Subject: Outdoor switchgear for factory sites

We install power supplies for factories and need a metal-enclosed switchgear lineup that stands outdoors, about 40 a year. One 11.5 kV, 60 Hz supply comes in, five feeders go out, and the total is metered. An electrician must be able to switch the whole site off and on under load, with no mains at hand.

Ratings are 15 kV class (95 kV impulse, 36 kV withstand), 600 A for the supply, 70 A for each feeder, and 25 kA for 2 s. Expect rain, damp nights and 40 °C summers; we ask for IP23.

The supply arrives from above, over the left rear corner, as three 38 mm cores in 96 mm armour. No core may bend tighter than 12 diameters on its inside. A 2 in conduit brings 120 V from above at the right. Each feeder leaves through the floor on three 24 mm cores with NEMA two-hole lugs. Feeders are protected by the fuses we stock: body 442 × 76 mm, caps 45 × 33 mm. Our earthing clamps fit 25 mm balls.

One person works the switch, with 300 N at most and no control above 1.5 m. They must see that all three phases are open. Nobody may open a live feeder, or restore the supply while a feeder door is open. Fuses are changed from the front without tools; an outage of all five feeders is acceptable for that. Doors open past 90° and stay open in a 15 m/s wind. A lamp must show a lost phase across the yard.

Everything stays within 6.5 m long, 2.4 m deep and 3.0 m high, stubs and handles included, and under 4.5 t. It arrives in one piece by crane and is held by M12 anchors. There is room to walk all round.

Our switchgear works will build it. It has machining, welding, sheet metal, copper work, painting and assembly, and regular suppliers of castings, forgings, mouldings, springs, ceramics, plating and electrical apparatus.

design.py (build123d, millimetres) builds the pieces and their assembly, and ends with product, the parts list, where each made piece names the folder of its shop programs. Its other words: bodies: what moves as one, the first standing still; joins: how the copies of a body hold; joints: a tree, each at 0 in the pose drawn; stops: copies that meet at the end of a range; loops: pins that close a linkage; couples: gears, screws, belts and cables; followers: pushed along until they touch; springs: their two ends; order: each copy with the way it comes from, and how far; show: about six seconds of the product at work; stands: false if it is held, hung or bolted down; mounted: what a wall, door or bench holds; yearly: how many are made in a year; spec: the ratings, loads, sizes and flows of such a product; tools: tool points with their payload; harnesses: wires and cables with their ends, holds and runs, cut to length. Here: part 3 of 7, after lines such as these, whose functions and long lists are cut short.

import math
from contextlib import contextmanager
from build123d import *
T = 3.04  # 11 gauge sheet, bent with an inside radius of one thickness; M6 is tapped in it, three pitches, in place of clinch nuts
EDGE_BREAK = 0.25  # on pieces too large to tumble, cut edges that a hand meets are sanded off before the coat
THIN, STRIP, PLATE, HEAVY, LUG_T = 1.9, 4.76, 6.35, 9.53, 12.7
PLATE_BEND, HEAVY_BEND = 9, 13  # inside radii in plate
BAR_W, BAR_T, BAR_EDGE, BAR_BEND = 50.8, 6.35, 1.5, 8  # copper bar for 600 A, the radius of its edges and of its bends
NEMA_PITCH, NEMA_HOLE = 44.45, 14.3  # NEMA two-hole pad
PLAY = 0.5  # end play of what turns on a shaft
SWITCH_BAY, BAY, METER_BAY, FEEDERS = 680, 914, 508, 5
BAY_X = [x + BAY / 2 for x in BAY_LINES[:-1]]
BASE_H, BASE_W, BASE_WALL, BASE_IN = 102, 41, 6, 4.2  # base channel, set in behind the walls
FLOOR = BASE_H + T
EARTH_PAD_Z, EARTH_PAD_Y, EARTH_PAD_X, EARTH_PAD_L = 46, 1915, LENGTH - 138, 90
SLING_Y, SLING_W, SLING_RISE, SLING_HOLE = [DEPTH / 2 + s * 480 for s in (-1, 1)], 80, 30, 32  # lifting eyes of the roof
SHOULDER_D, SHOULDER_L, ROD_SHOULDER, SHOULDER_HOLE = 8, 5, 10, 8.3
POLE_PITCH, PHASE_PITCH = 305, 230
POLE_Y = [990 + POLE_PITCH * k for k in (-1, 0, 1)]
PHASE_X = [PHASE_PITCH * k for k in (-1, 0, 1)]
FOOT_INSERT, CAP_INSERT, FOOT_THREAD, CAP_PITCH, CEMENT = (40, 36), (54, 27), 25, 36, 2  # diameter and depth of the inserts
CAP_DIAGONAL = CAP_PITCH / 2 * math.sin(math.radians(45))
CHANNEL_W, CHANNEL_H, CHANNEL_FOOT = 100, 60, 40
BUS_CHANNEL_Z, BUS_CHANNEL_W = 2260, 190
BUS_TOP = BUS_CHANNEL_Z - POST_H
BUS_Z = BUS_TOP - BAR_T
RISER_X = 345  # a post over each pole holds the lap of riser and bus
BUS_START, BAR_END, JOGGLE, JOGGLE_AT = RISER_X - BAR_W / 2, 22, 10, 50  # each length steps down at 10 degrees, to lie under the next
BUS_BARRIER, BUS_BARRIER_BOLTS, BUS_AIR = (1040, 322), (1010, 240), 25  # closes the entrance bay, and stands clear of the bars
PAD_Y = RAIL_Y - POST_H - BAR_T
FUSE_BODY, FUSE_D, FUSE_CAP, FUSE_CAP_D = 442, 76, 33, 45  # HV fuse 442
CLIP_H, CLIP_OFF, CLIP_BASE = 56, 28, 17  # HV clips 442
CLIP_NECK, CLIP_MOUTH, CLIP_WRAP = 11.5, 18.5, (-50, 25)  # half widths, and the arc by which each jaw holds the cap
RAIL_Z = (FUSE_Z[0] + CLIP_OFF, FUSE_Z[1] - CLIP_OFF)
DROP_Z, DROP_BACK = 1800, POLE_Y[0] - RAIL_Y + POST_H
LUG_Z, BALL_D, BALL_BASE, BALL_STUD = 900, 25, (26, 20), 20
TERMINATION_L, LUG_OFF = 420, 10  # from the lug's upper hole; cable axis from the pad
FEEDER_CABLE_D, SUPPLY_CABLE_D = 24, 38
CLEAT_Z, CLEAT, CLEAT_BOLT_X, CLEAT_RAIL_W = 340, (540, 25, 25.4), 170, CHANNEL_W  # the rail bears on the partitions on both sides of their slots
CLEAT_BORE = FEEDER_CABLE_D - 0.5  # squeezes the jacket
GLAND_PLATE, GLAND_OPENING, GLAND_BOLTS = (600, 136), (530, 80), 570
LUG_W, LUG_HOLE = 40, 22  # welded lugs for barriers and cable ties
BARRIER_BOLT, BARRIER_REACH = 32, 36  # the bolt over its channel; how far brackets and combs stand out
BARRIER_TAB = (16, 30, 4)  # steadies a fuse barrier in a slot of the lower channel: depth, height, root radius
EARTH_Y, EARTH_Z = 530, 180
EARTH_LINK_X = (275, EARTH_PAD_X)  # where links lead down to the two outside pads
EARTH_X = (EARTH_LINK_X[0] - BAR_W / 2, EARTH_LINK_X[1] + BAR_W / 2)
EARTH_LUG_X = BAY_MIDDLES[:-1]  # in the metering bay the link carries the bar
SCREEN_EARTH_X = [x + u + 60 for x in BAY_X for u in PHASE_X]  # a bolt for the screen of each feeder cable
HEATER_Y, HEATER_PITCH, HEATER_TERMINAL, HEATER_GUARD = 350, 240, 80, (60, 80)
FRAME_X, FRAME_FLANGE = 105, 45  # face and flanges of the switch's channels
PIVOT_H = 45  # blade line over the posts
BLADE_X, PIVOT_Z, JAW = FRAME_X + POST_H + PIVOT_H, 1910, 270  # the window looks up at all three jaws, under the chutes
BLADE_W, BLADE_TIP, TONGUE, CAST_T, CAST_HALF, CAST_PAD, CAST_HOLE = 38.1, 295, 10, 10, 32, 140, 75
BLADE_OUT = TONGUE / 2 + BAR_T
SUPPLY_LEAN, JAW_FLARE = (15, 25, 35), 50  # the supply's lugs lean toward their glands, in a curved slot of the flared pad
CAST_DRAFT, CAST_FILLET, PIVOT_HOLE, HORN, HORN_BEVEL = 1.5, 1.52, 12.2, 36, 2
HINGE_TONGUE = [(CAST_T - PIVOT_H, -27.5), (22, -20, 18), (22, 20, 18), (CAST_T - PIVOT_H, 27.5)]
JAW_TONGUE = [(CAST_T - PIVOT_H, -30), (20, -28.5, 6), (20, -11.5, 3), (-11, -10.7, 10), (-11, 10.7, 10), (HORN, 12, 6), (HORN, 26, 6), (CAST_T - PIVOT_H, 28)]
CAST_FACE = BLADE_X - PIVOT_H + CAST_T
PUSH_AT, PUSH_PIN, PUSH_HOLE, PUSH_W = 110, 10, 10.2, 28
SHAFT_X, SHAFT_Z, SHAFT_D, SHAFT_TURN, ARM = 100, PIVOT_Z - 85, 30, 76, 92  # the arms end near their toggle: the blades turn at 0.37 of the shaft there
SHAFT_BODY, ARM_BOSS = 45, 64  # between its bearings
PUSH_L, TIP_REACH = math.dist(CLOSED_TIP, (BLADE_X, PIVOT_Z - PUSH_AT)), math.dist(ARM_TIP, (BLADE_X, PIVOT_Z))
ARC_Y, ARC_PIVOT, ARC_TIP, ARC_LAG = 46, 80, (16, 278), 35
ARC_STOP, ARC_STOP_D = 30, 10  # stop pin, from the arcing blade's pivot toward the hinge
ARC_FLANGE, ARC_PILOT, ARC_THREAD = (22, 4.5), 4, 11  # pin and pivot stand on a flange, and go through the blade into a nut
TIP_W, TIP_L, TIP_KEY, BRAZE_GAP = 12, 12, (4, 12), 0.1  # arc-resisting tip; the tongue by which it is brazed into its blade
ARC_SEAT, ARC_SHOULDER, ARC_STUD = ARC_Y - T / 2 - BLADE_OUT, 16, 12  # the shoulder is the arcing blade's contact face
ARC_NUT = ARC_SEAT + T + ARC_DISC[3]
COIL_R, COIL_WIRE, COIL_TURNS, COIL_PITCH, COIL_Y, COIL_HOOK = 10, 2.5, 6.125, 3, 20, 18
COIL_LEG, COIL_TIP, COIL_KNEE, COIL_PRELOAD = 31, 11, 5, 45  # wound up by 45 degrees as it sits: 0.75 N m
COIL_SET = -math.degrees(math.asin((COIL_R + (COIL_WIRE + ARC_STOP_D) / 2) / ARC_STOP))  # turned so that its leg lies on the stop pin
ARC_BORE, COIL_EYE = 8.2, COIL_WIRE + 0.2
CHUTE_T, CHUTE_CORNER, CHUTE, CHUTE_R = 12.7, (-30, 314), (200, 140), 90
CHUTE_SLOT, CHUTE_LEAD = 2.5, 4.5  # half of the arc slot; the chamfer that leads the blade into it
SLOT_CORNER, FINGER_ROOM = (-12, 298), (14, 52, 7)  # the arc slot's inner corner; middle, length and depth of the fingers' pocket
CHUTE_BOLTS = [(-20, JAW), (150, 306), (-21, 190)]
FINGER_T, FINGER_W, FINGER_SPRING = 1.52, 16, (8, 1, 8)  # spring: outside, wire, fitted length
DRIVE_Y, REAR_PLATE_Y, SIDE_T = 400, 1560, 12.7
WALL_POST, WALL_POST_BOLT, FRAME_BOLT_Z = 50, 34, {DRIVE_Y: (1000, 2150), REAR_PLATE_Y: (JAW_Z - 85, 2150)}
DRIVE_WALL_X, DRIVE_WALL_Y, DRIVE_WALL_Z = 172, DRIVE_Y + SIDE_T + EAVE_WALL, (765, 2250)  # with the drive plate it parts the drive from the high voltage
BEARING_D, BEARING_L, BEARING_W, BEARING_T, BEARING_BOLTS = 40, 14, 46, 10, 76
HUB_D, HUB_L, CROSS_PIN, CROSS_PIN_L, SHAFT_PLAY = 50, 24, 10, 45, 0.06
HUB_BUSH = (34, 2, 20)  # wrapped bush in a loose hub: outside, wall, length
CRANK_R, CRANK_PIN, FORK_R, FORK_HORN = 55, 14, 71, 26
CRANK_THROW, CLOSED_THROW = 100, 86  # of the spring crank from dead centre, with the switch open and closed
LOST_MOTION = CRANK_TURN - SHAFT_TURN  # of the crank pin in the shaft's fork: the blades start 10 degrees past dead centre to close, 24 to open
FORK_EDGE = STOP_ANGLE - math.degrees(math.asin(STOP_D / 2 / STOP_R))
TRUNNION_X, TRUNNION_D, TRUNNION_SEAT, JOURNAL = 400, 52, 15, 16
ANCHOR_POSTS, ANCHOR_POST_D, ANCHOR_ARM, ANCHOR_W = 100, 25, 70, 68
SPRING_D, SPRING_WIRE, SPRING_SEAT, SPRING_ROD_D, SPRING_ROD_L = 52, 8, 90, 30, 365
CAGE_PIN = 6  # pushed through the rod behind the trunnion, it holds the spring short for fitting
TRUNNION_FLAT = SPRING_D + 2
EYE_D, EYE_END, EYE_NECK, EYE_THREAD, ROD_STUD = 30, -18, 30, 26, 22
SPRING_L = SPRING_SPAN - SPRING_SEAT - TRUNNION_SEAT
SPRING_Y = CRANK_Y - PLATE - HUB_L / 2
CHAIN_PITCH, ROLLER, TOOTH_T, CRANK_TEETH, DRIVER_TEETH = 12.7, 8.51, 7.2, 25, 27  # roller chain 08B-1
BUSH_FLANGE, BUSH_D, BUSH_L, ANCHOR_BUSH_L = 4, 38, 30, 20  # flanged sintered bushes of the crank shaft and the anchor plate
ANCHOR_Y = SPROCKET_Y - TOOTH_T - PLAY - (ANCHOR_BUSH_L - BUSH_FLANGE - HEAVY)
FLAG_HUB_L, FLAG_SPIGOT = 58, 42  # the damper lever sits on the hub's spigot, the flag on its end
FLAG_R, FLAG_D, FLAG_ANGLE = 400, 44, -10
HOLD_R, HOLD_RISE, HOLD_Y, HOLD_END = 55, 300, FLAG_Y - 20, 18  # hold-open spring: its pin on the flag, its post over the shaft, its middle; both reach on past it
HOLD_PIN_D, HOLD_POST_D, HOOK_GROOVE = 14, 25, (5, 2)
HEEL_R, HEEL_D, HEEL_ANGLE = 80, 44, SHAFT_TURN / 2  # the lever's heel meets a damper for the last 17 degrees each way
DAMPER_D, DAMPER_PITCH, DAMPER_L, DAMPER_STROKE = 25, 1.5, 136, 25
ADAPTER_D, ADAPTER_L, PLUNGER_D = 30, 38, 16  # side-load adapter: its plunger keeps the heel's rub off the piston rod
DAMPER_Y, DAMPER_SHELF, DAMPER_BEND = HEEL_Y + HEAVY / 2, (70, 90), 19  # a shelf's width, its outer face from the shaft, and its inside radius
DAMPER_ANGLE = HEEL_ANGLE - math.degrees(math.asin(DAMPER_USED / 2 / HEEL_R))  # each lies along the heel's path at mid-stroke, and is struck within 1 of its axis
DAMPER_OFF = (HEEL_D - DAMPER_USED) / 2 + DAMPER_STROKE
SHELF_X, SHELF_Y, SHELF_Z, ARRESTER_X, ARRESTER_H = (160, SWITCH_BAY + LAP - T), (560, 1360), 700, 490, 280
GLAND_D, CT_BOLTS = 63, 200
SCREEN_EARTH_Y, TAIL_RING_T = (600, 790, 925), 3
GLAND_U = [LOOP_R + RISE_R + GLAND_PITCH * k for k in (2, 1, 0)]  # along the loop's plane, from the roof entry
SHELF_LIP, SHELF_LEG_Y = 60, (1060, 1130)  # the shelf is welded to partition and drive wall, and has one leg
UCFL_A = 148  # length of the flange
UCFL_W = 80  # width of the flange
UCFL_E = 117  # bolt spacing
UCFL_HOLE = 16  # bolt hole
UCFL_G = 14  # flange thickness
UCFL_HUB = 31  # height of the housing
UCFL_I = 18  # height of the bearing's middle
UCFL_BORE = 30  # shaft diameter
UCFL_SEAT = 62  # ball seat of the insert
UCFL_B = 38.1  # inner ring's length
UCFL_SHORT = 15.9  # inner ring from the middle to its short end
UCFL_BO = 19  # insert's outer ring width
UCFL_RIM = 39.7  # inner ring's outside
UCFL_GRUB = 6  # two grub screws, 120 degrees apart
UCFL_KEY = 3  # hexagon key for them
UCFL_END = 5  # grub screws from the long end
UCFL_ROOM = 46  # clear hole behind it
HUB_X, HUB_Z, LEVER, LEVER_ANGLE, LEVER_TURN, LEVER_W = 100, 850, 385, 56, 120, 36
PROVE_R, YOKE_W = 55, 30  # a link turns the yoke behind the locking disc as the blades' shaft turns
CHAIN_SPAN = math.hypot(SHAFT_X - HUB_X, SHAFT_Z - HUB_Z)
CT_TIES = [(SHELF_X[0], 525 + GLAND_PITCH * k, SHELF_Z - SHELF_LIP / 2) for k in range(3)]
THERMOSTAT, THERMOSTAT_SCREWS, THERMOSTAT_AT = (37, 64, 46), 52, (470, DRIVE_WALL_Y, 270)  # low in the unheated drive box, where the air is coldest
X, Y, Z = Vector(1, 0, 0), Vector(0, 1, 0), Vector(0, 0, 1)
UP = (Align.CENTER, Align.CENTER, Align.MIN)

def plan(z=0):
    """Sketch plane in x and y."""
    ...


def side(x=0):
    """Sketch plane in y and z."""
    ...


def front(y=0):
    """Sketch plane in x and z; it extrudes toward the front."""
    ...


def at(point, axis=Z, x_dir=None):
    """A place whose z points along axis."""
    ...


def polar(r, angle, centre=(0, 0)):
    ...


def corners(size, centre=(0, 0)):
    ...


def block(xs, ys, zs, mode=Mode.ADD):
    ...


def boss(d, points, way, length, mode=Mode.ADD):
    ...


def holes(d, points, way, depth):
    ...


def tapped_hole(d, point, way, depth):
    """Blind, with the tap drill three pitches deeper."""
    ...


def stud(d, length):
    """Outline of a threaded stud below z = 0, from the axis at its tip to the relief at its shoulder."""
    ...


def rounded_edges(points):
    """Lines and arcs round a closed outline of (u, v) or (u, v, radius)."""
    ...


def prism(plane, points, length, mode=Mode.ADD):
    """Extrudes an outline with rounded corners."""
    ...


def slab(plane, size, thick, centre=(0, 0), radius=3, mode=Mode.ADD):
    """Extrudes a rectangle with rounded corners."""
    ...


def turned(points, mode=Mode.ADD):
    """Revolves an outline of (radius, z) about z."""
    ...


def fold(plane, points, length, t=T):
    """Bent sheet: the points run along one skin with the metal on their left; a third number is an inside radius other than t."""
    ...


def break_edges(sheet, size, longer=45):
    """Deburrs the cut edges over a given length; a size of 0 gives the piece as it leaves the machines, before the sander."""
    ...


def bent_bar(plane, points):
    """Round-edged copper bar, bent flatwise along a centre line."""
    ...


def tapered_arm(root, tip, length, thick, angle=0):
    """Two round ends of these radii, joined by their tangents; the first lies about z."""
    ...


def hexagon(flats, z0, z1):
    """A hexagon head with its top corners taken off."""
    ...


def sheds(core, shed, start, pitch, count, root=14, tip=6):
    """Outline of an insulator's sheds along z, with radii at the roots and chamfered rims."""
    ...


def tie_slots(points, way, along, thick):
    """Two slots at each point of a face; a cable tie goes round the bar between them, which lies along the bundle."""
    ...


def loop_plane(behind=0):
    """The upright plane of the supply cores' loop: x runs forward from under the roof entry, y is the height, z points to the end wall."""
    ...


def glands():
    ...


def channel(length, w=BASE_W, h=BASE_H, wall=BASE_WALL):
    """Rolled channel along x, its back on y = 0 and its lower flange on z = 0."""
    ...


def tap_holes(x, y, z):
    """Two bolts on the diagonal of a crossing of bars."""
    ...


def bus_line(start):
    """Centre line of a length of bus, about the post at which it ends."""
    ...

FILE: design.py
def make_bus_bar():
    """From a post to the next: the two bolts of each clamp both lengths and the dropper."""
    with BuildPart() as bar:
        bent_bar(front(), bus_line(-BAY - BAR_W / 2))
        holes(11, [p for x in (-BAY, 0) for p in tap_holes(x, 0, BUS_TOP)], -Z, 2 * BAR_T)
    return bar.part


def incoming_start(phase):
    return BUS_START - BAY_X[0] - PHASE_X[phase]


def make_incoming_bar(phase):
    """From the riser's post to the first feeder's."""
    start = incoming_start(phase)
    with BuildPart() as bar:
        bent_bar(front(), bus_line(start))
        holes(11, [p for x in (start + BAR_W / 2, 0) for p in tap_holes(x, 0, BUS_TOP)], -Z, 2 * BAR_T)
    return bar.part


def make_bus_barrier():
    with BuildPart() as barrier:
        with BuildSketch():
            RectangleRounded(*BUS_BARRIER, 6)
            with GridLocations(POLE_PITCH, 0, 3, 1):
                RectangleRounded(BAR_W + 2 * BUS_AIR, BAR_T + 2 * BUS_AIR, BUS_AIR, mode=Mode.SUBTRACT)
            with Locations(*corners(BUS_BARRIER_BOLTS)):
                Circle(3.5, mode=Mode.SUBTRACT)
        extrude(amount=PLATE)
    return barrier.part


def dropper_line(phase):
    """From under a lap of the bus to the upper clip; the rear phases duck under the bars in front of them."""
    y, top, fore = POLE_Y[phase], BUS_Z - 1.5 * BAR_T, PAD_Y + BAR_T / 2
    knee, low = y - DROP_BACK - BAR_T / 2, DROP_Z - BAR_T / 2
    step = [(knee, top), (knee, low), (fore, low)] if phase else [(fore, top)]
    return [(y + BAR_W / 2, top), *step, (fore, RAIL_Z[1] - CAST_HALF)]


def make_dropper(phase):
    with BuildPart() as bar:
        bent_bar(side(), dropper_line(phase))
        holes(11, tap_holes(0, POLE_Y[phase], BUS_Z - BAR_T), -Z, BAR_T)
        holes(11, [(0, PAD_Y, RAIL_Z[1] + s * CAP_PITCH / 2) for s in (-1, 1)], Y, BAR_T)
    return bar.part


def make_cable_pad():
    """About the lower post, with a NEMA two-hole pad at its foot."""
    foot = LUG_Z - NEMA_PITCH - BAR_END - RAIL_Z[0]
    with BuildPart() as pad:
        slab(plan(), (BAR_W, CAST_HALF - foot), BAR_T, (0, (CAST_HALF + foot) / 2), 8)
        holes(11, [(0, s * CAP_PITCH / 2, 0) for s in (-1, 1)], Z, BAR_T)
        holes(NEMA_HOLE, [(0, LUG_Z - RAIL_Z[0] - k * NEMA_PITCH, 0) for k in (0, 1)], Z, BAR_T)
    return pad.part


def make_fuse_clip():
    """HV clips 442: its back lies on z = 0, the fuse runs along y, and the end stop is toward +y."""
    r = FUSE_CAP_D / 2
    belly = polar(r / math.cos(math.radians(CLIP_WRAP[1] - CLIP_WRAP[0]) / 2), sum(CLIP_WRAP) / 2, (0, CLIP_H))
    neck, mouth = ((x, CLIP_H + (r - x * math.cos(a)) / math.sin(a)) for x, a in zip((CLIP_NECK, CLIP_MOUTH), map(math.radians, CLIP_WRAP)))
    leg = [(CLIP_BASE, THIN, 2 * THIN), (*neck, 2 * THIN), (*belly, r), (*mouth, 2 * THIN), (mouth[0] + 4, mouth[1] + 6)]
    half, stop = CLIP_BASE - 3 * THIN, FUSE_CAP / 2 + 0.8
    with BuildPart() as clip:
        fold(front(12), leg[::-1] + [(-p[0], *p[1:]) for p in leg], 27, THIN)
        fold(side(-half), [(stop, CLIP_H - 16), (stop, THIN, 2 * THIN), (-CLIP_OFF - CAP_PITCH / 2 - 11, THIN)], 2 * half, THIN)
        holes(11, [(0, s * CAP_PITCH / 2 - CLIP_OFF, 0) for s in (-1, 1)], Z, THIN)
    return clip.part


def make_fuse():
    with BuildPart() as body:
        Cylinder(FUSE_D / 2, FUSE_BODY)
        fillet(body.edges().filter_by(GeomType.CIRCLE), 5)
        Cylinder(FUSE_CAP_D / 2, FUSE_BODY + 2 * FUSE_CAP)
        boss(10, [(0, 0, -FUSE_BODY / 2 - FUSE_CAP)], -Z, 2)  # striker
    return body.part


def make_barrier(deep, span, bolts, hole=9, tab=None, notch=None):
    """Its rear edge lies on x = 0; y is the height."""
    (low, top), (out, high, r) = span, BARRIER_TAB
    tongue = [(0, tab + high / 2, r), (-out, tab + high / 2, r), (-out, tab - high / 2, r), (0, tab - high / 2, r)] if tab else []
    if notch:  # round the switch's shaft
        tongue = [(x, notch + s * ARM_BOSS / 2, 10) for s in (1, -1) for x in (0, SHAFT_X + ARM_BOSS / 2 - FRAME_X)[::s]]
    with BuildPart() as barrier:
        prism(plan(), [(0, low, 12), (deep, low, 12), (deep, top, 12), (0, top, 12), *tongue], STRIP)
        holes(hole, [(LUG_HOLE, z, 0) for z in bolts], Z, STRIP)
    return barrier.part


def make_barrier_bracket():
    """Stands on the upper channel, whose face is y = 0; a barrier is bolted to the outside of each cheek."""
    half, root, top = (PHASE_PITCH - STRIP) / 2, PLATE + PLATE_BEND + 4, BARRIER_BOLT + 16
    with BuildPart() as bracket:
        fold(front(CHANNEL_H - 5), [(-half, top), (-half, 0, PLATE_BEND), (half, 0, PLATE_BEND), (half, top)], CHANNEL_H - 15, PLATE)
        for x in (-half, half - PLATE):
            prism(side(x), [(20, root), (20, top), (-BARRIER_REACH, top, 8), (-BARRIER_REACH, root, 8)], PLATE)
        holes(6, [(-half, -LUG_HOLE, BARRIER_BOLT)], X, 2 * half)
    return bracket.part


def make_comb(spots):
    """Lies on the lower channel, whose face is y = 0; its forks steady the barriers."""
    half, gap, spine = 16, STRIP / 2 + 0.25, (4, 28)
    with BuildPart() as comb:
        block((spots[0], spots[-1]), spine, (0, STRIP))
        for x in spots:
            slab(plan(), (2 * half, BARRIER_REACH + spine[1]), STRIP, (x, (spine[1] - BARRIER_REACH) / 2), 6)
            fork = [(gap, 0), (gap, 8 - BARRIER_REACH), (gap + 3, -BARRIER_REACH)]
            prism(plan(), [(x + s * u, y) for s in (1, -1) for u, y in fork[::s]], STRIP, Mode.SUBTRACT)
    return comb.part


def make_termination(cable):
    """NEMA two-hole lug with a skirted stress cone; the palm lies on z = 0, the cable leaves toward -y."""
    r, barrel = cable / 2 + 4, NEMA_PITCH + 40
    with BuildPart() as cone:
        turned([(0, barrel), (r - 5, barrel), (r - 5, barrel + 50), (r, barrel + 60), *sheds(2 * r, 2 * r + 40, barrel + 95, 36, 4, 10, 3),
                (r, 320), (r + 3, 330), (r + 3, TERMINATION_L - 10), (r, TERMINATION_L), (0, TERMINATION_L)])
    with BuildPart() as termination:
        slab(plan(), (36, barrel + 18), BAR_T, (0, 9 - barrel / 2), 6)
        prism(side(-9), [(14 - barrel, 0), (14 - barrel, BAR_T), (-barrel - 2, LUG_OFF + 5), (-barrel - 2, 0)], 18)
        add(at((0, 0, LUG_OFF), -Y) * cone.part)
        holes(NEMA_HOLE, [(0, -k * NEMA_PITCH, 0) for k in (0, 1)], Z, BAR_T)
    return termination.part


def make_cable_cleat():
    """A saddle that presses the three cores, whose axes lie on y = 0, onto the rail."""
    with BuildPart() as cleat:
        block((-CLEAT[0] / 2, CLEAT[0] / 2), (-CLEAT_BORE / 2, CLEAT[1]), (-CLEAT[2] / 2, CLEAT[2] / 2))
        with BuildSketch(), Locations(*((x, -CLEAT_BORE / 2) for x in PHASE_X)):
            SlotCenterToCenter(CLEAT_BORE, CLEAT_BORE, rotation=90)
        extrude(amount=CLEAT[2] / 2, both=True, mode=Mode.SUBTRACT)
        holes(11, [(s * CLEAT_BOLT_X, CLEAT[1], 0) for s in (-1, 1)], -Y, CLEAT[1] + CLEAT_BORE / 2)
    return cleat.part


def make_gland_plate():
    """Of laminate, so that no steel closes round a single phase."""
    with BuildPart() as plate:
        slab(plan(), GLAND_PLATE, PLATE, radius=6)
        holes(FEEDER_CABLE_D + 2, [(x, 0, 0) for x in PHASE_X], Z, PLATE)
        holes(7, [(s * GLAND_BOLTS / 2, 0, 0) for s in (-1, 1)], Z, PLATE)
    return plate.part


def earth_link_bolts(x, y):
    return [(x + s * CAP_DIAGONAL, y, EARTH_Z + s * CAP_DIAGONAL) for s in (-1, 1)]


def make_earth_bar():
    """Stands on edge; its back is y = 0, its middle z = 0."""
    with BuildPart() as bar:
        block(EARTH_X, (-BAR_T, 0), (-BAR_W / 2, BAR_W / 2))
        holes(13.5, [(x, 0, 0) for x in EARTH_LUG_X], -Y, BAR_T)
        holes(11, [(ARRESTER_X, 0, 0), *(Vector(p) - Z * EARTH_Z for x in EARTH_LINK_X for p in earth_link_bolts(x, 0))], -Y, BAR_T)
        holes(6, [(x, 0, 0) for x in SCREEN_EARTH_X], -Y, BAR_T)
    return bar.part


def make_near_earth_link(edge=EDGE_BREAK):
    """Runs on edge under the floor, from behind the near pad, out past the base end's flanges, and up to the earth bar."""
    web, x, joggle, knee = BASE_IN + BASE_WALL, EARTH_LINK_X[0], 50, EARTH_PAD_Y - 80
    line = [(web, EARTH_PAD_Y + EARTH_PAD_L / 2), (web, knee, BAR_BEND), (web + joggle, knee - joggle, BAR_BEND), (web + joggle, EARTH_Y, BAR_BEND), (x + BAR_W / 2, EARTH_Y)]
    with BuildPart() as link:
        fold(plan(EARTH_PAD_Z - BAR_W / 2), line, BAR_W, BAR_T)
        block((x - BAR_W / 2, x + BAR_W / 2), (EARTH_Y, EARTH_Y + BAR_T), (EARTH_PAD_Z, EARTH_Z + BAR_W / 2))
        holes(NEMA_HOLE, [(web, EARTH_PAD_Y + s * NEMA_PITCH / 2, EARTH_PAD_Z) for s in (-1, 1)], X, BAR_T)
        holes(11, earth_link_bolts(x, EARTH_Y), Y, BAR_T)
        break_edges(link, edge)
    return link.part


def make_far_earth_link(edge=EDGE_BREAK):
    """Runs flat under the floor, from behind the front pad up to the earth bar; about the pad's middle."""
    web, run = BASE_IN + BASE_WALL + BAR_T, BASE_H - BASE_WALL - BAR_T - 3
    with BuildPart() as link:
        fold(side(-BAR_W / 2), [(web, EARTH_PAD_Z), (web, run, BAR_BEND), (EARTH_Y + BAR_T, run, BAR_BEND), (EARTH_Y + BAR_T, EARTH_Z + BAR_W / 2)], BAR_W, BAR_T)
        slab(front(web), (EARTH_PAD_L, BAR_W), BAR_T, (0, EARTH_PAD_Z))
        holes(NEMA_HOLE, [(s * NEMA_PITCH / 2, web, EARTH_PAD_Z) for s in (-1, 1)], -Y, BAR_T)
        holes(11, earth_link_bolts(0, EARTH_Y), Y, BAR_T)
        break_edges(link, edge)
    return link.part


def make_ball_stud(tapped=False):
    """Takes the clamp of an earthing lead; the kind with a tapped NEMA two-hole base is also the nut of a lug's bolts."""
    wide, base = BALL_BASE if tapped else (22, 10)
    with BuildPart() as ball:
        if tapped:
            slab(plan(), (wide, NEMA_PITCH + wide), base, radius=wide / 2)
            holes(12, [(0, s * NEMA_PITCH / 2, 0) for s in (-1, 1)], Z, base)
        else:
            hexagon(wide, 0, base)
        boss(12, [(0, 0, base)], Z, BALL_D)
        with Locations((0, 0, base + BALL_D)):
            Sphere(BALL_D / 2)
        if not tapped:
            boss(12, [(0, 0, 0)], -Z, BALL_STUD)
    return ball.part


def make_heater():
    """Strip heater on two feet, under a slotted guard; its leads leave a closed terminal box."""
    half, (wide, high) = HEATER_PITCH / 2, HEATER_GUARD
    with BuildPart() as heater:
        block((20 - half, half - 20), (-wide / 2, wide / 2), (31, high))
        block((21 - half, HEATER_TERMINAL - 20), (1 - wide / 2, wide / 2 - 1), (31, high - 1), Mode.SUBTRACT)
        with Locations((-20, 0, high - 20)), GridLocations(16, 0, 9, 1):
            Box(8, wide, 20, align=UP, mode=Mode.SUBTRACT)
        fold(front(19), [(-half - 12, 0), (14 - half, 0), (14 - half, 30), (half - 14, 30), (half - 14, 0), (half + 12, 0)], 38, 1.5)
        block((20 - half, half - 20), (-19, 19), (31, 41))
        holes(7, [(-half, 0, 0), (half, 0, 0)], Z, 1.5)
    return heater.part


def make_thermostat():
    """Its back lies on z = 0, its terminals face -y."""
    wide, high, deep = THERMOSTAT
    with BuildPart() as stat:
        slab(plan(), (wide, high), deep)
        slab(plan(), (THERMOSTAT_SCREWS + 14, 16), 2)
        boss(20, [(0, high / 6, deep)], Z, 3)  # dial
        holes(5.5, [(s * THERMOSTAT_SCREWS / 2, 0, 0) for s in (-1, 1)], Z, 2)
    return stat.part


# ================================================================ switch frame and drive
def make_switch_channel():
    length = REAR_PLATE_Y - DRIVE_Y - SIDE_T
    with BuildPart() as rail:
        channel(length, FRAME_FLANGE, CHANNEL_W)
        holes(13.5, [(y - REAR_PLATE_Y + length / 2, 0, CHANNEL_W / 2) for y in POLE_Y], Y, BASE_WALL)
    return rail.part


def bearing_seat(x, y, seat, slot, hole, pitch):
    """A seat with a slot, through which the shaft goes in, and two holes for the bearing's bolts."""
    holes(seat, [(x, y, 0)], Z, SIDE_T)
    block((0, x), (y - slot / 2, y + slot / 2), (0, SIDE_T), Mode.SUBTRACT)
    holes(hole, [(x, y + s * pitch / 2, 0) for s in (-1, 1)], Z, SIDE_T)


def make_side_plate(drive=False):
    """As seen from the front. Its arm carries the channel of the risers' posts, and takes a sling; the front one also carries trunnion and crank shaft."""
    left, right, lip, tip = 12, DRIVE_WALL_X + 8 if drive else SHAFT_X + 35, HUB_X - 25, SHAFT_X + TRUNNION_X + 35
    arm, under, top = RISER_X + CHANNEL_W / 2 + 10, BUS_CHANNEL_Z - 10, BUS_CHANNEL_Z + FRAME_FLANGE + 10
    bolts = FRAME_BOLT_Z[DRIVE_Y if drive else REAR_PLATE_Y]
    low = DRIVE_WALL_Z[0] - 5 if drive else bolts[0] - 25
    head = [(right, under - 120, 40), (RISER_X - CHANNEL_W / 2, under, 40), (arm, under, 6), (arm, top, 6), (left, top, 6)]
    wing = [(x, SHAFT_Z - s * ANCHOR_ARM, r) for s in (1, -1) for x, r in ((right, 20), (tip, 10))[::s]]
    foot = [(left, HUB_Z), (lip, HUB_Z), (lip, low, 10), (right, low, 10), *wing] if drive else [(left, low, 6), (right, low, 6)]
    with BuildPart() as plate:
        prism(plan(), head + foot, SIDE_T)
        holes(10, [(WALL_POST_BOLT, z, 0) for z in bolts], Z, SIDE_T)
        holes(SLING_HOLE, [(DRIVE_WALL_X, top - SLING_W / 2, 0)], Z, SIDE_T)
        bearing_seat(SHAFT_X, SHAFT_Z, BEARING_D + 0.2, SHAFT_D + 2, 8, BEARING_BOLTS)
        if drive:
            bearing_seat(HUB_X, HUB_Z, UCFL_ROOM, SHAFT_D + 10, 12, UCFL_E)
            holes(JOURNAL, [(SHAFT_X + TRUNNION_X, SHAFT_Z, 0)], Z, SIDE_T)
            holes(HOLD_POST_D + 0.3, [(SHAFT_X, SHAFT_Z + HOLD_RISE, 0)], Z, SIDE_T)
    return plate.part


def make_shaft_bearing():
    """Bronze, with an oval flange on z = 0 and a spigot in the plate."""
    with BuildPart() as bearing:
        slab(plan(), (BEARING_W, BEARING_BOLTS + 24), BEARING_T, radius=18)
        boss(BEARING_D, [(0, 0, 0)], -Z, BEARING_L)
        holes(SHAFT_D, [(0, 0, -BEARING_L)], Z, BEARING_L + BEARING_T)
        holes(9, [(0, s * BEARING_BOLTS / 2, 0) for s in (-1, 1)], Z, BEARING_T)
    return bearing.part


def make_ucfl_housing():
    with BuildPart() as housing:
        with BuildSketch():
            Circle(UCFL_W / 2)
            with Locations((-UCFL_E / 2, 0), (UCFL_E / 2, 0)):
                Circle((UCFL_A - UCFL_E) / 2)
            make_hull()
        extrude(amount=UCFL_G)
        fillet(housing.edges().group_by(Axis.Z)[-1], 1.5)
        with Locations((0, 0, UCFL_G)):
            Cone(UCFL_W / 2 - 2, 0.46 * UCFL_W, UCFL_HUB - UCFL_G, align=(Align.CENTER, Align.CENTER, Align.MIN))
        with Locations(Pos(0, 0, (UCFL_G + UCFL_HUB) / 2 + 1) * Rot(0, 0, -50) * Rot(0, 90, 0)):  # the grease nipple
            Cylinder(3.5, UCFL_W / 2 + 4, align=(Align.CENTER, Align.CENTER, Align.MIN))
            Cylinder(2.2, UCFL_W / 2 + 8, align=(Align.CENTER, Align.CENTER, Align.MIN))
        with Locations((0, 0, UCFL_I)):
            Sphere(UCFL_SEAT / 2 + 0.05, mode=Mode.SUBTRACT)  # the insert swivels in this seat
        with Locations((0, 0, UCFL_I / 2)):
            Box(UCFL_SEAT + 0.1, UCFL_BO + 0.6, UCFL_I, mode=Mode.SUBTRACT)  # the insert goes in here, turned on edge
        Cylinder(0.43 * UCFL_W, 0.7 * UCFL_G, mode=Mode.SUBTRACT)  # the back is hollow
        with Locations((-UCFL_E / 2, 0), (UCFL_E / 2, 0)):
            Cylinder(UCFL_HOLE / 2, 3 * UCFL_G, mode=Mode.SUBTRACT)
    return housing.part


def make_ucfl_outer_ring():
    with BuildPart() as ring:
        Sphere(UCFL_SEAT / 2)
        Cylinder(UCFL_SEAT, UCFL_BO, mode=Mode.INTERSECT)
        Cylinder(UCFL_RIM / 2 + 0.05, UCFL_BO, mode=Mode.SUBTRACT)
        with Locations((0, 0, -UCFL_BO / 2), (0, 0, UCFL_BO / 2)):
            Cylinder(0.2 * UCFL_RIM + 0.3 * UCFL_SEAT, 2.4, mode=Mode.SUBTRACT)  # the seals lie a little deep
    return Pos(0, 0, UCFL_I) * ring.part


def make_ucfl_inner_ring():
    with BuildPart() as ring:
        Cylinder(UCFL_RIM / 2, UCFL_B, align=(Align.CENTER, Align.CENTER, Align.MIN))
        chamfer(ring.edges().filter_by(GeomType.CIRCLE), 0.6)
        Cylinder(UCFL_BORE / 2, 3 * UCFL_B, mode=Mode.SUBTRACT)
        for turn in (-100, 20):
            side = Pos(0, 0, UCFL_B - UCFL_END) * Rot(0, 0, turn) * Pos(UCFL_RIM / 2, 0, 0) * Rot(0, 90, 0)
            with Locations(side):
                Cylinder(UCFL_GRUB / 2, 1.6, mode=Mode.SUBTRACT)  # a grub screw, just under the surface
            with BuildSketch(Plane(side)):
                RegularPolygon(UCFL_KEY / math.sqrt(3), 6)
            extrude(amount=-3, mode=Mode.SUBTRACT)
    return Pos(0, 0, UCFL_I - UCFL_SHORT) * ring.part


def make_shaft(span, pins, body=None):
    """Along z from its rear end, drilled for cross pins at these y; it is thicker between the two y of body."""
    with BuildPart() as shaft:
        Cylinder((SHAFT_D - SHAFT_PLAY) / 2, span[1] - span[0], align=UP)
        chamfer(shaft.edges().filter_by(GeomType.CIRCLE), 1)
        if body:
            boss(SHAFT_BODY, [(0, 0, span[1] - body[1])], Z, body[1] - body[0])
        holes(CROSS_PIN, [(-SHAFT_D / 2, 0, span[1] - y) for y in pins], X, SHAFT_D)
    return shaft.part


def make_shaft_arm():
    with BuildPart() as arm:
        with BuildSketch():
            Circle(ARM_BOSS / 2)
            lean = 90 - math.degrees(math.asin((ARM_BOSS - PUSH_W) / 2 / ARM))
            Polygon(polar(ARM_BOSS / 2, -lean), polar(PUSH_W / 2, -lean, (ARM, 0)), polar(PUSH_W / 2, lean, (ARM, 0)), polar(ARM_BOSS / 2, lean), align=None)
            with Locations((ARM, 0)):
                Circle(PUSH_W / 2)
                Circle(PUSH_HOLE / 2, mode=Mode.SUBTRACT)
            Circle(SHAFT_BODY / 2 + 0.1, mode=Mode.SUBTRACT)
        extrude(amount=PLATE)
    return arm.part

def make_hub(pinned=False, length=HUB_L):
    with BuildPart() as hub:
        Cylinder(HUB_D / 2, HUB_L, align=UP)
        if length > HUB_L:
            Cylinder(FLAG_SPIGOT / 2, length, align=UP)
        holes(SHAFT_D if pinned else HUB_BUSH[0], [(0, 0, 0)], Z, length)
        ends = hub.edges().filter_by(GeomType.CIRCLE).group_by(Axis.Z)
        chamfer(ends[0] + ends[-1], 0.5)
        if pinned:  # drilled after welding, in a jig that takes the angle from the welded plate
            holes(CROSS_PIN, [(-HUB_D / 2, 0, HUB_L / 2)], X, HUB_D)
    return hub.part


def make_fork(ends=(CRANK_THROW - LOST_MOTION, CRANK_THROW), edges=(SHAFT_TURN - FORK_EDGE, FORK_EDGE)):
    """A sector between two edges, with an arc slot in which the crank pin has its lost motion."""
    slack = math.degrees(0.15 / CRANK_R)
    with BuildPart() as fork:
        with BuildSketch():
            with BuildLine():
                ThreePointArc(*(polar(FORK_R, a) for a in (edges[0], ends[0], edges[1])))
                Polyline(polar(FORK_R, edges[1]), (0, 0), polar(FORK_R, edges[0]))
            make_face()
            Circle(HUB_D / 2 + 8)
            SlotArc(Edge.make_three_point_arc(*(polar(CRANK_R, a) for a in (ends[0] + slack, sum(ends) / 2, ends[1] - slack))), CRANK_PIN + 0.4, mode=Mode.SUBTRACT)
            Circle(HUB_BUSH[0] / 2 + 0.25, mode=Mode.SUBTRACT)
        extrude(amount=HEAVY)
    return fork.part


def make_crank_cheek():
    with BuildPart() as cheek:
        with BuildSketch():
            Circle(HUB_D / 2 + 8)
            SlotCenterPoint((CRANK_R / 2, 0), (0, 0), 34)
            Circle(HUB_BUSH[0] / 2 + 0.25, mode=Mode.SUBTRACT)
            with Locations((CRANK_R, 0)):
                Circle(CRANK_PIN / 2, mode=Mode.SUBTRACT)
        extrude(amount=PLATE)
    return cheek.part


def proving_arm(z, thick):
    """Points along -x, and is tapped for the link's screw."""
    prism(plan(z), [(0, -14), (0, 14), (-PROVE_R - 10, 10, 9), (-PROVE_R - 10, -10, 9)], thick)
    holes(6, [(-PROVE_R, 0, z)], Z, thick)


def make_damper_lever():
    """Its hard heel works the dampers, its tail the proving link."""
    with BuildPart() as lever:
        tapered_arm(HUB_D / 2 + 7, HEEL_D / 2, HEEL_R, HEAVY)
        proving_arm(0, HEAVY)
        holes(FLAG_SPIGOT + 0.3, [(0, 0, 0)], Z, HEAVY)
    return lever.part


def make_position_flag():
    """Pinned to the blades' own shaft: its disc drops into the window when they are closed."""
    with BuildPart() as flag:
        Cylinder(HUB_D / 2 + 3, STRIP, align=UP)
        prism(plan(), [(0, -22), (FLAG_R, -5), (FLAG_R, 5), (0, 22)], STRIP)
        boss(FLAG_D, [(FLAG_R, 0, 0)], Z, STRIP)
        holes(SHAFT_D + 0.5, [(0, 0, 0)], Z, STRIP)
        holes(HOLD_PIN_D + 0.2, [(HOLD_R, 0, 0)], Z, STRIP)
    return flag.part


def hook_groove(root):
    """Where the hold-open spring's hook lies on a post whose foot is at y = root."""
    return [root - HOLD_Y + s * HOOK_GROOVE[0] / 2 for s in (-1, 1)]


def make_hook_post(d, root):
    """Welded into a hole of its plate."""
    (low, high), r, neck, top = hook_groove(root), d / 2, d / 2 - HOOK_GROOVE[1], root - HOLD_Y + HOLD_END
    with BuildPart() as post:
        turned([(0, 0), (r, 0), (r, low), (neck, low), (neck, high), (r, high), (r, top - 1), (r - 1, top), (0, top)])
    return post.part


def make_proving_link():
    with BuildPart() as link:
        with BuildSketch():
            SlotCenterPoint((CHAIN_SPAN / 2, 0), (0, 0), 20)
            with Locations((0, 0), (CHAIN_SPAN, 0)):
                Circle(SHOULDER_HOLE / 2, mode=Mode.SUBTRACT)
        extrude(amount=STRIP)
    return link.part


def make_pin(d, length):
    with BuildPart() as pin:
        Cylinder(d / 2, length, align=UP)
        chamfer(pin.edges().filter_by(GeomType.CIRCLE), 1)
    return pin.part


def make_rod_eye():
    """Along z from the crank pin, which runs along x; its head is the spring's seat."""
    r, seat, under = EYE_D / 2, SPRING_D / 2, SPRING_SEAT - 8
    with BuildPart() as eye:
        turned([(0, EYE_END), (r - 4, EYE_END), (r, EYE_END + 4), (r, under, 2), (seat, under), (seat, SPRING_SEAT - 0.5), (seat - 0.5, SPRING_SEAT), (0, SPRING_SEAT)])
        for s in (-1, 1):
            block((s * (HUB_L - PLAY) / 2, s * r), (-r, r), (EYE_END, EYE_NECK), Mode.SUBTRACT)
        holes(CRANK_PIN + 0.1, [(-r, 0, 0)], X, EYE_D)
        tapped_hole(16, (0, 0, SPRING_SEAT), -Z, EYE_THREAD)
    return eye.part


def make_spring_rod():
    r = SPRING_ROD_D / 2 - 0.1
    with BuildPart() as rod:
        turned([*stud(16, ROD_STUD), (r, 0), (r, SPRING_ROD_L - 2), (r - 2, SPRING_ROD_L), (0, SPRING_ROD_L)])
        holes(CAGE_PIN, [(-r, 0, math.ceil(SPRING_L + TRUNNION_SEAT + (TRUNNION_D + CAGE_PIN) / 2))], X, 2 * r)
    return rod.part


def make_trunnion():
    """Rocks about z between drive plate and anchor plate; the rod slides through it along x."""
    rear, fore, r, j = SPRING_Y - DRIVE_Y + PLAY / 2, SPRING_Y - ANCHOR_Y - PLAY / 2, TRUNNION_D / 2, JOURNAL / 2 - 0.1
    with BuildPart() as trunnion:
        turned([(0, rear - 8), (j - 1, rear - 8), (j, rear - 7), (j, rear), (r - 1, rear), (r, rear + 1),
                (r, fore - 1), (r - 1, fore), (j, fore), (j, fore + 7), (j - 1, fore + 8), (0, fore + 8)])
        block((-r, -TRUNNION_SEAT), (-r, r), (-TRUNNION_FLAT / 2, TRUNNION_FLAT / 2), Mode.SUBTRACT)
        holes(SPRING_ROD_D, [(-r, 0, 0)], X, 2 * r)
    return trunnion.part


def damper_place(hand, out=DAMPER_OFF):
    """On the anchor plate, a point of the upper or lower damper's axis; z points at the heel."""
    return Rot(0, 0, hand * DAMPER_ANGLE) * at((HEEL_R, hand * out, ANCHOR_Y - DAMPER_Y), -Y * hand)


def make_anchor_plate(seat=BUSH_D):
    """About the switch shaft. It ties the trunnion to the shaft's front end, so that the spring bends neither; its two slanted shelves carry the dampers."""
    r, (wide, low), out = ANCHOR_W / 2, DAMPER_SHELF, ANCHOR_Y - DAMPER_Y
    edge = [(-r, r, 20), (HEEL_R, r), (HEEL_R, ANCHOR_ARM), (TRUNNION_X + 24, ANCHOR_ARM, 10)]
    with BuildPart() as plate:
        prism(plan(), [(x, -s * y, *radius) for s in (1, -1) for x, y, *radius in edge[::s]], HEAVY)
        for s in (-1, 1):
            fold(Plane(Rot(0, 0, s * DAMPER_ANGLE) * side(HEEL_R - wide / 2).location), [(-s * r, 0), (s * low, 0, DAMPER_BEND), (s * low, out + DAMPER_D)][::s], wide, HEAVY)
            seat_face = Plane(damper_place(s, low))
            holes(DAMPER_D, [seat_face.origin], seat_face.z_dir, HEAVY)
        holes(seat, [(0, 0, 0)], Z, HEAVY)
        holes(JOURNAL, [(TRUNNION_X, 0, 0)], Z, HEAVY)
        holes(11, [(TRUNNION_X, s * ANCHOR_POSTS / 2, 0) for s in (-1, 1)], Z, HEAVY)
    return plate.part


def make_damper_body():
    """Threaded up to its side-load adapter; the plunger leaves it at z = 0."""
    with BuildPart() as body:
        boss(DAMPER_D, [(0, 0, 0)], -Z, DAMPER_L)
        chamfer(body.edges().filter_by(GeomType.CIRCLE), 1)
        boss(ADAPTER_D, [(0, 0, 0)], -Z, ADAPTER_L)
        holes(PLUNGER_D + 0.1, [(0, 0, 0)], -Z, 2 * DAMPER_STROKE)
    return body.part


def make_damper_rod():
    """The adapter's hardened plunger."""
    r = PLUNGER_D / 2
    with BuildPart() as rod:
        turned([(0, -DAMPER_STROKE), (r, -DAMPER_STROKE), (r, DAMPER_STROKE, 1), (0, DAMPER_STROKE)])
    return rod.part


def pitch_radius(teeth):
    return CHAIN_PITCH / 2 / math.sin(math.pi / teeth)


def make_sprocket(teeth):
    """A tooth gap points along +x."""
    r, seat = pitch_radius(teeth), 0.51 * ROLLER
    with BuildPart() as sprocket:
        with BuildSketch():
            Circle(r + 2.6)
            with PolarLocations(r, teeth):
                Circle(seat, mode=Mode.SUBTRACT)
                Polygon(polar(seat, -112), (4, -6.3), (4, 6.3), polar(seat, 112), align=None, mode=Mode.SUBTRACT)
            Circle(SHAFT_D / 2 + 0.25, mode=Mode.SUBTRACT)
        extrude(amount=TOOTH_T)
    return sprocket.part


def make_chain():
    """Two lengths of roller chain joined by turnbuckles, round sprockets at the origin and along +x."""
    radii = [pitch_radius(CRANK_TEETH), pitch_radius(DRIVER_TEETH)]
    lean = math.degrees(math.asin((radii[0] - radii[1]) / CHAIN_SPAN))
    run, buckle = CHAIN_SPAN * math.cos(math.radians(lean)), 90
    runs = [Location(polar(radii[0], s * (90 - lean)), -s * lean) for s in (-1, 1)]
    steps = range(1, int((run - buckle) / 2 / CHAIN_PITCH) + 1)
    low, high = CRANK_TEETH * (90 + lean) / 360, DRIVER_TEETH * (90 - lean) / 360  # links on half of each wrap
    rollers = [polar(radii[0], 180 + k * 360 / CRANK_TEETH) for k in range(-int(low), int(low) + 1)]
    rollers += [polar(radii[1], k * 360 / DRIVER_TEETH, (CHAIN_SPAN, 0)) for k in range(-int(high), int(high) + 1)]
    rollers += [(line * Pos(u, 0)).position for line in runs for k in steps for u in (CHAIN_PITCH * (k - low % 1), run - CHAIN_PITCH * (k - high % 1))]
    with BuildPart() as chain:
        with BuildSketch(plan(3.9), plan(-7)):  # the link plates as two bands
            for grow, mode in ((5.5, Mode.ADD), (-5.5, Mode.SUBTRACT)):
                a, b = ([polar(r + grow, s * (90 - lean), (x, 0)) for s in (1, -1)] for r, x in zip(radii, (0, CHAIN_SPAN)))
                with BuildLine():
                    ThreePointArc(a[0], (-radii[0] - grow, 0), a[1])
                    Line(a[1], b[1])
                    ThreePointArc(b[1], (CHAIN_SPAN + radii[1] + grow, 0), b[0])
                    Line(b[0], a[0])
                make_face(mode=mode)
        extrude(amount=3.1)
        with Locations(*rollers):
            Cylinder(ROLLER / 2, 16)
        with Locations(*(line * Pos(run / 2, 0) * Rot(0, 90, 0) for line in runs)):
            Cylinder(9, buckle - 12)
    return chain.part


# ================================================================ switch poles, about the blades' pivot, with the jaw above it
def cast_foot(hand):
    """Outline of a hinge's or jaw's foot about its post, with a NEMA two-hole pad toward hand * z; the jaw's is flared toward the front."""
    foot = [(CAST_HALF, -CAST_HALF - 4, 10), (CAST_HALF, CAST_HALF, 10)]
    plain = [*foot, (BAR_W / 2, CAST_HALF + 16, 10), (BAR_W / 2, CAST_PAD, 10)]
    flared = [foot[0], (CAST_HALF, CAST_HOLE, 10), (JAW_FLARE, CAST_HOLE + 26, 10), (JAW_FLARE, CAST_PAD, 10)]
    sides = {1: flared if hand > 0 else plain, -1: plain[::-1]}
    return Face(Wire(list(rounded_edges([(s * y, hand * z, r) for s, outline in sides.items() for y, z, r in outline]))))


def lug_slot():
    """For the second bolt of a leaning lug, struck about the first; in y and z of the jaw."""
    with BuildSketch(mode=Mode.PRIVATE) as curve:
        SlotArc(Edge.make_three_point_arc(*(polar(NEMA_PITCH, 90 - lean, (0, CAST_HOLE)) for lean in SUPPLY_LEAN)), NEMA_HOLE)
    return side(-PIVOT_H) * curve.face()


def casting(hand, tongue):
    """The rims stay as cast, with their draft; both faces of the foot and of the tongue are milled."""
    foot = -PIVOT_H
    with BuildPart(mode=Mode.PRIVATE) as body:
        extrude(side(foot) * cast_foot(hand), CAST_T, dir=X)
        draft(body.faces().filter_by(lambda f: abs(f.normal_at().X) < 0.5), side(foot), CAST_DRAFT)
        prism(front(TONGUE / 2), tongue, TONGUE)
        fillet(body.faces().filter_by(Axis.X).sort_by(Axis.X)[1].inner_wires()[0].edges(), CAST_FILLET)
        holes(11, [(foot, s * CAP_PITCH / 2, 0) for s in (-1, 1)], X, CAST_T)
        holes(NEMA_HOLE, [(foot, 0, hand * CAST_HOLE)], X, CAST_T)
    add(body.part)


def make_hinge_casting():
    with BuildPart() as hinge:
        casting(-1, HINGE_TONGUE)
        holes(NEMA_HOLE, [(-PIVOT_H, 0, -CAST_HOLE - NEMA_PITCH)], X, CAST_T)
        holes(PIVOT_HOLE, [(0, -TONGUE / 2, 0)], Y, TONGUE)
    return hinge.part


def make_jaw_casting():
    """The tongue is notched for the blades' spacer; its long horn takes the closing arc."""
    start = HORN - HORN_BEVEL / math.tan(math.radians(30))
    with BuildPart() as jaw:
        casting(1, JAW_TONGUE)
        extrude(lug_slot(), CAST_T, dir=X, mode=Mode.SUBTRACT)
        for s in (-1, 1):  # lead-in for the blades
            prism(plan(), [(start, s * TONGUE / 2), (HORN, s * TONGUE / 2), (HORN, s * (TONGUE / 2 - HORN_BEVEL))], CAST_HALF, Mode.SUBTRACT)
    return jaw.part


def make_main_blade():
    r = BLADE_W / 2
    with BuildPart() as blade:
        prism(plan(), [(-r, -r, r), (r, -r, r), (r, BLADE_TIP, 8), (-r, BLADE_TIP, 8)], BAR_T)
        holes(PIVOT_HOLE, [(0, 0, 0), (0, JAW, 0)], Z, BAR_T)
        holes(PUSH_HOLE, [(0, PUSH_AT, 0)], Z, BAR_T)
        holes(ARC_BORE, [(0, ARC_PIVOT, 0), (0, ARC_PIVOT - ARC_STOP, 0)], Z, BAR_T)
    return blade.part


def make_pushrod():
    with BuildPart() as rod:
        with BuildSketch():
            SlotCenterPoint((PUSH_L / 2, 0), (0, 0), PUSH_W)
            with Locations((0, 0), (PUSH_L, 0)):
                Circle(PUSH_HOLE / 2, mode=Mode.SUBTRACT)
        extrude(amount=HEAVY)
    return rod.part


def blade_stud():
    """Outline of a stud that goes through a main blade, up to the top of the flange that it is drawn down on."""
    return [*((r, z - ARC_PILOT) for r, z in stud(8, ARC_THREAD)), (4, -ARC_PILOT), (4, 0), (ARC_FLANGE[0] / 2, 0), (ARC_FLANGE[0] / 2, ARC_FLANGE[1])]


def make_arcing_pivot():
    """Stands on the blade at z = 0 and carries the torsion spring; a disc spring under a stop nut presses the arcing blade on its shoulder."""
    r, nut = ARC_SHOULDER / 2, [(x, ARC_NUT - z) for x, z in stud(8, ARC_STUD)[::-1]]
    with BuildPart() as pivot:
        turned([*blade_stud(), (r, ARC_FLANGE[1], 1), (r, ARC_SEAT), (4, ARC_SEAT), (4, ARC_NUT), *nut])
        holes(5, [(-r, 0, 12)], X, 2 * r)  # for a tommy bar
    return pivot.part


def make_arcing_stop_pin():
    r, length = ARC_STOP_D / 2, ARC_Y + 4 - BLADE_OUT
    with BuildPart() as pin:
        turned([*blade_stud(), (r, ARC_FLANGE[1], 1.5), (r, length - 0.5), (r - 0.5, length), (0, length)])
        holes(3, [(-r, 0, 26)], X, 2 * r)  # for a tommy bar, while the nut is run on
    return pin.part


def make_arcing_blade():
    """About its own pivot; the stop pin runs in the slot of its tail."""
    ends, slack, hook = (270 - ARC_LAG, 270), math.degrees(0.15 / ARC_STOP), COIL_SET + 360 * COIL_TURNS
    x, seat, half = ARC_TIP[0], ARC_TIP[1] - ARC_PIVOT - TIP_L, TIP_W / 2
    with BuildPart() as blade:
        with BuildSketch():
            Circle(14)
            Polygon((-8, 0), (12, 0), (x + half, seat - TIP_KEY[1]), (x + half, seat), (x - half, seat), align=None)
            with Locations((x, seat)):
                SlotOverall(2 * (TIP_KEY[1] + BRAZE_GAP), TIP_KEY[0] + 2 * BRAZE_GAP, 90, mode=Mode.SUBTRACT)
            Polygon((0, 6), polar(ARC_STOP, ends[0] - 16), polar(ARC_STOP, ends[1] + 16), align=None)
            SlotArc(Edge.make_circle(ARC_STOP, start_angle=ends[0], end_angle=ends[1]), ARC_STOP_D + 12)
            SlotArc(Edge.make_circle(ARC_STOP, start_angle=ends[0] + slack, end_angle=ends[1] - slack), ARC_STOP_D + 0.3, mode=Mode.SUBTRACT)
            Circle(ARC_BORE / 2, mode=Mode.SUBTRACT)
            with Locations(polar(COIL_HOOK, hook + 90, polar(COIL_R, hook))):
                Circle(COIL_EYE / 2, mode=Mode.SUBTRACT)
        extrude(amount=T)
    return blade.part


def make_arcing_tip():
    """Tungsten-copper, on which the load arc burns; about the middle of its round end."""
    r = TIP_W / 2
    with BuildPart() as tip:
        prism(plan(), [(-r, -TIP_L), (r, -TIP_L), (r, r, r), (-r, r, r)], T)
        with BuildSketch(), Locations((0, -TIP_L)):
            SlotOverall(2 * TIP_KEY[1], TIP_KEY[0], 90)
        extrude(amount=T)
    return tip.part


def make_arcing_spring():
    """Torsion spring along z: one leg lies on the stop pin, the other hooks into the arcing blade."""
    with BuildPart() as spring:
        with BuildLine() as wire:
            coil = Helix(COIL_PITCH, COIL_PITCH * COIL_TURNS, COIL_R)
            leg = Line(coil @ 0 - (coil % 0) * COIL_LEG, coil @ 0)
            knee = coil @ 1 + (coil % 1) * COIL_HOOK
            FilletPolyline(coil @ 1, knee, knee + Z * COIL_TIP, radius=COIL_KNEE)
        with BuildSketch(Plane(leg @ 0, z_dir=leg % 0)):
            Circle(COIL_WIRE / 2)
        sweep(path=wire.wire())
    return spring.part


def make_chute_half(rear=False):
    """The parting face is y = 0; only the blade's slot is open, toward the curved edge."""
    (u, w), (long, high) = CHUTE_CORNER, CHUTE
    finger = (JAW - FINGER_W / 2 - 2, JAW + FINGER_W / 2 + 2)
    with BuildPart() as half:
        prism(front(), [(u, w, 8), (u, w - high, 8), (u + long, w - high, CHUTE_R), (u + long, w, 8)], CHUTE_T)
        chamfer(half.edges().group_by(Axis.Y)[-1], CHUTE_LEAD)
        prism(front(), [(*SLOT_CORNER, 8), (SLOT_CORNER[0], w - high - 5), (u + long + 5, w - high - 5), (u + long + 5, SLOT_CORNER[1])], CHUTE_SLOT, Mode.SUBTRACT)
        block((u, 0), (0, -T / 2 - FINGER_T), finger, Mode.SUBTRACT)
        slab(front(), (FINGER_ROOM[1], FINGER_W + 4), FINGER_ROOM[2], (FINGER_ROOM[0], JAW), 3.5, Mode.SUBTRACT)
        holes(FINGER_SPRING[0] + 0.5, [(ARC_TIP[0], 0, JAW)], -Y, T / 2 + FINGER_T + FINGER_SPRING[2])
        holes(5.5 if rear else 5, [(x, 0, z) for x, z in CHUTE_BOLTS], -Y, CHUTE_T)
        if not rear:
            mirror(about=Plane.XZ, mode=Mode.REPLACE)
    return half.part


def make_chute_bracket():
    """About the jaw's post: its foot lies under a jaw bolt, its leg between the fingers. It carries the chute, and is of steel, which brazing doesn't soften."""
    foot = CAST_T - PIVOT_H
    with BuildPart() as bracket:
        fold(plan(-FINGER_W / 2 - 1.5), [(-13, ARC_Y + T / 2), (foot, ARC_Y + T / 2), (foot, TONGUE / 2 + CAST_FILLET + 0.3)], FINGER_W + 3)
        holes(11, [(foot, CAP_PITCH / 2, 0)], X, T)
        holes(5.5, [(CHUTE_BOLTS[0][0], ARC_Y - T / 2, 0)], Y, T)
    return bracket.part


def make_contact_finger():
    """Its contact face is y = 0; the tip flares to let the arcing blade in."""
    with BuildPart() as finger:
        fold(plan(-FINGER_W / 2), [(-27, 0), (27, 0, 2 * FINGER_T), (36, 3)], FINGER_W, FINGER_T)
        holes(5.5, [(CHUTE_BOLTS[0][0], 0, 0)], Y, FINGER_T)
    return finger.part


def riser_line():
    """From the underside of a bus bar down to its hinge's pad."""
    x, top = CAST_FACE + BAR_T / 2, BUS_Z - BAR_T / 2
    return [(RISER_X + BAR_W / 2, top), (x, top), (x, PIVOT_Z + CAST_HOLE - BAR_END)]


def make_riser():
    with BuildPart() as bar:  # NEMA two-hole pad at its foot
        bent_bar(front(), riser_line())
        holes(NEMA_HOLE, [(CAST_FACE, 0, PIVOT_Z + CAST_HOLE + k * NEMA_PITCH) for k in (0, 1)], X, BAR_T)
        holes(11, tap_holes(RISER_X, 0, BUS_Z), -Z, BAR_T)
    return bar.part


def make_nut_plate():
    with BuildPart() as plate:  # backs a NEMA two-hole pad, where no spanner holds a nut
        slab(plan(), (30, NEMA_PITCH + 30), LUG_T, radius=12)
        holes(12, [(0, s * NEMA_PITCH / 2, 0) for s in (-1, 1)], Z, LUG_T)
    return plate.part


# ================================================================ supply side of the entrance bay
def make_cable_shelf():
    """Open toward the end wall, so that the loop under it can be laid; the arresters' strap rises through the notch at its front."""
    (left, right), (fore, rear), wall, lip = SHELF_X, SHELF_Y, DRIVE_WALL_Y + T, SHELF_Z - SHELF_LIP
    with BuildPart() as shelf:
        fold(front(rear), [(right - T, SHELF_Z + SHELF_LIP), (right - T, SHELF_Z), (left, SHELF_Z), (left, lip)], rear - wall)
        block((ARRESTER_X - BAR_W / 2 - 6, right), (wall, fore), (lip, SHELF_Z + SHELF_LIP), Mode.SUBTRACT)
        block((left, left + T), SHELF_LEG_Y, (FLOOR, lip))
        holes(GLAND_D + 0.4, glands(), -Z, T)  # gland hole M63
        prism(loop_plane(2), [(GLAND_U[0], lip), (GLAND_U[0], SHELF_Z), (GLAND_U[2], SHELF_Z), (GLAND_U[2], lip)], 4, Mode.SUBTRACT)  # no steel closes round a single phase
        holes(6, [p + X * s * CT_BOLTS / 2 for p in glands() for s in (-1, 1)], -Z, T)
        holes(13.5, [(ARRESTER_X, y, SHELF_Z) for y in POLE_Y], -Z, T)
        holes(16, [(ARRESTER_X, y, SHELF_Z) for y in SCREEN_EARTH_Y], -Z, T)
        tie_slots(CT_TIES, X, Y, T)
    return shelf.part


def make_cable_gland():
    with BuildPart() as gland:  # gland M63
        turned([(0, -12), (GLAND_D / 2, -12), (GLAND_D / 2, 44, 8), (0, 44)])
        hexagon(70, 0, 7)
        hexagon(68, 16, 34)
        holes(SUPPLY_CABLE_D, [(0, 0, -12)], Z, 56)
    return gland.part
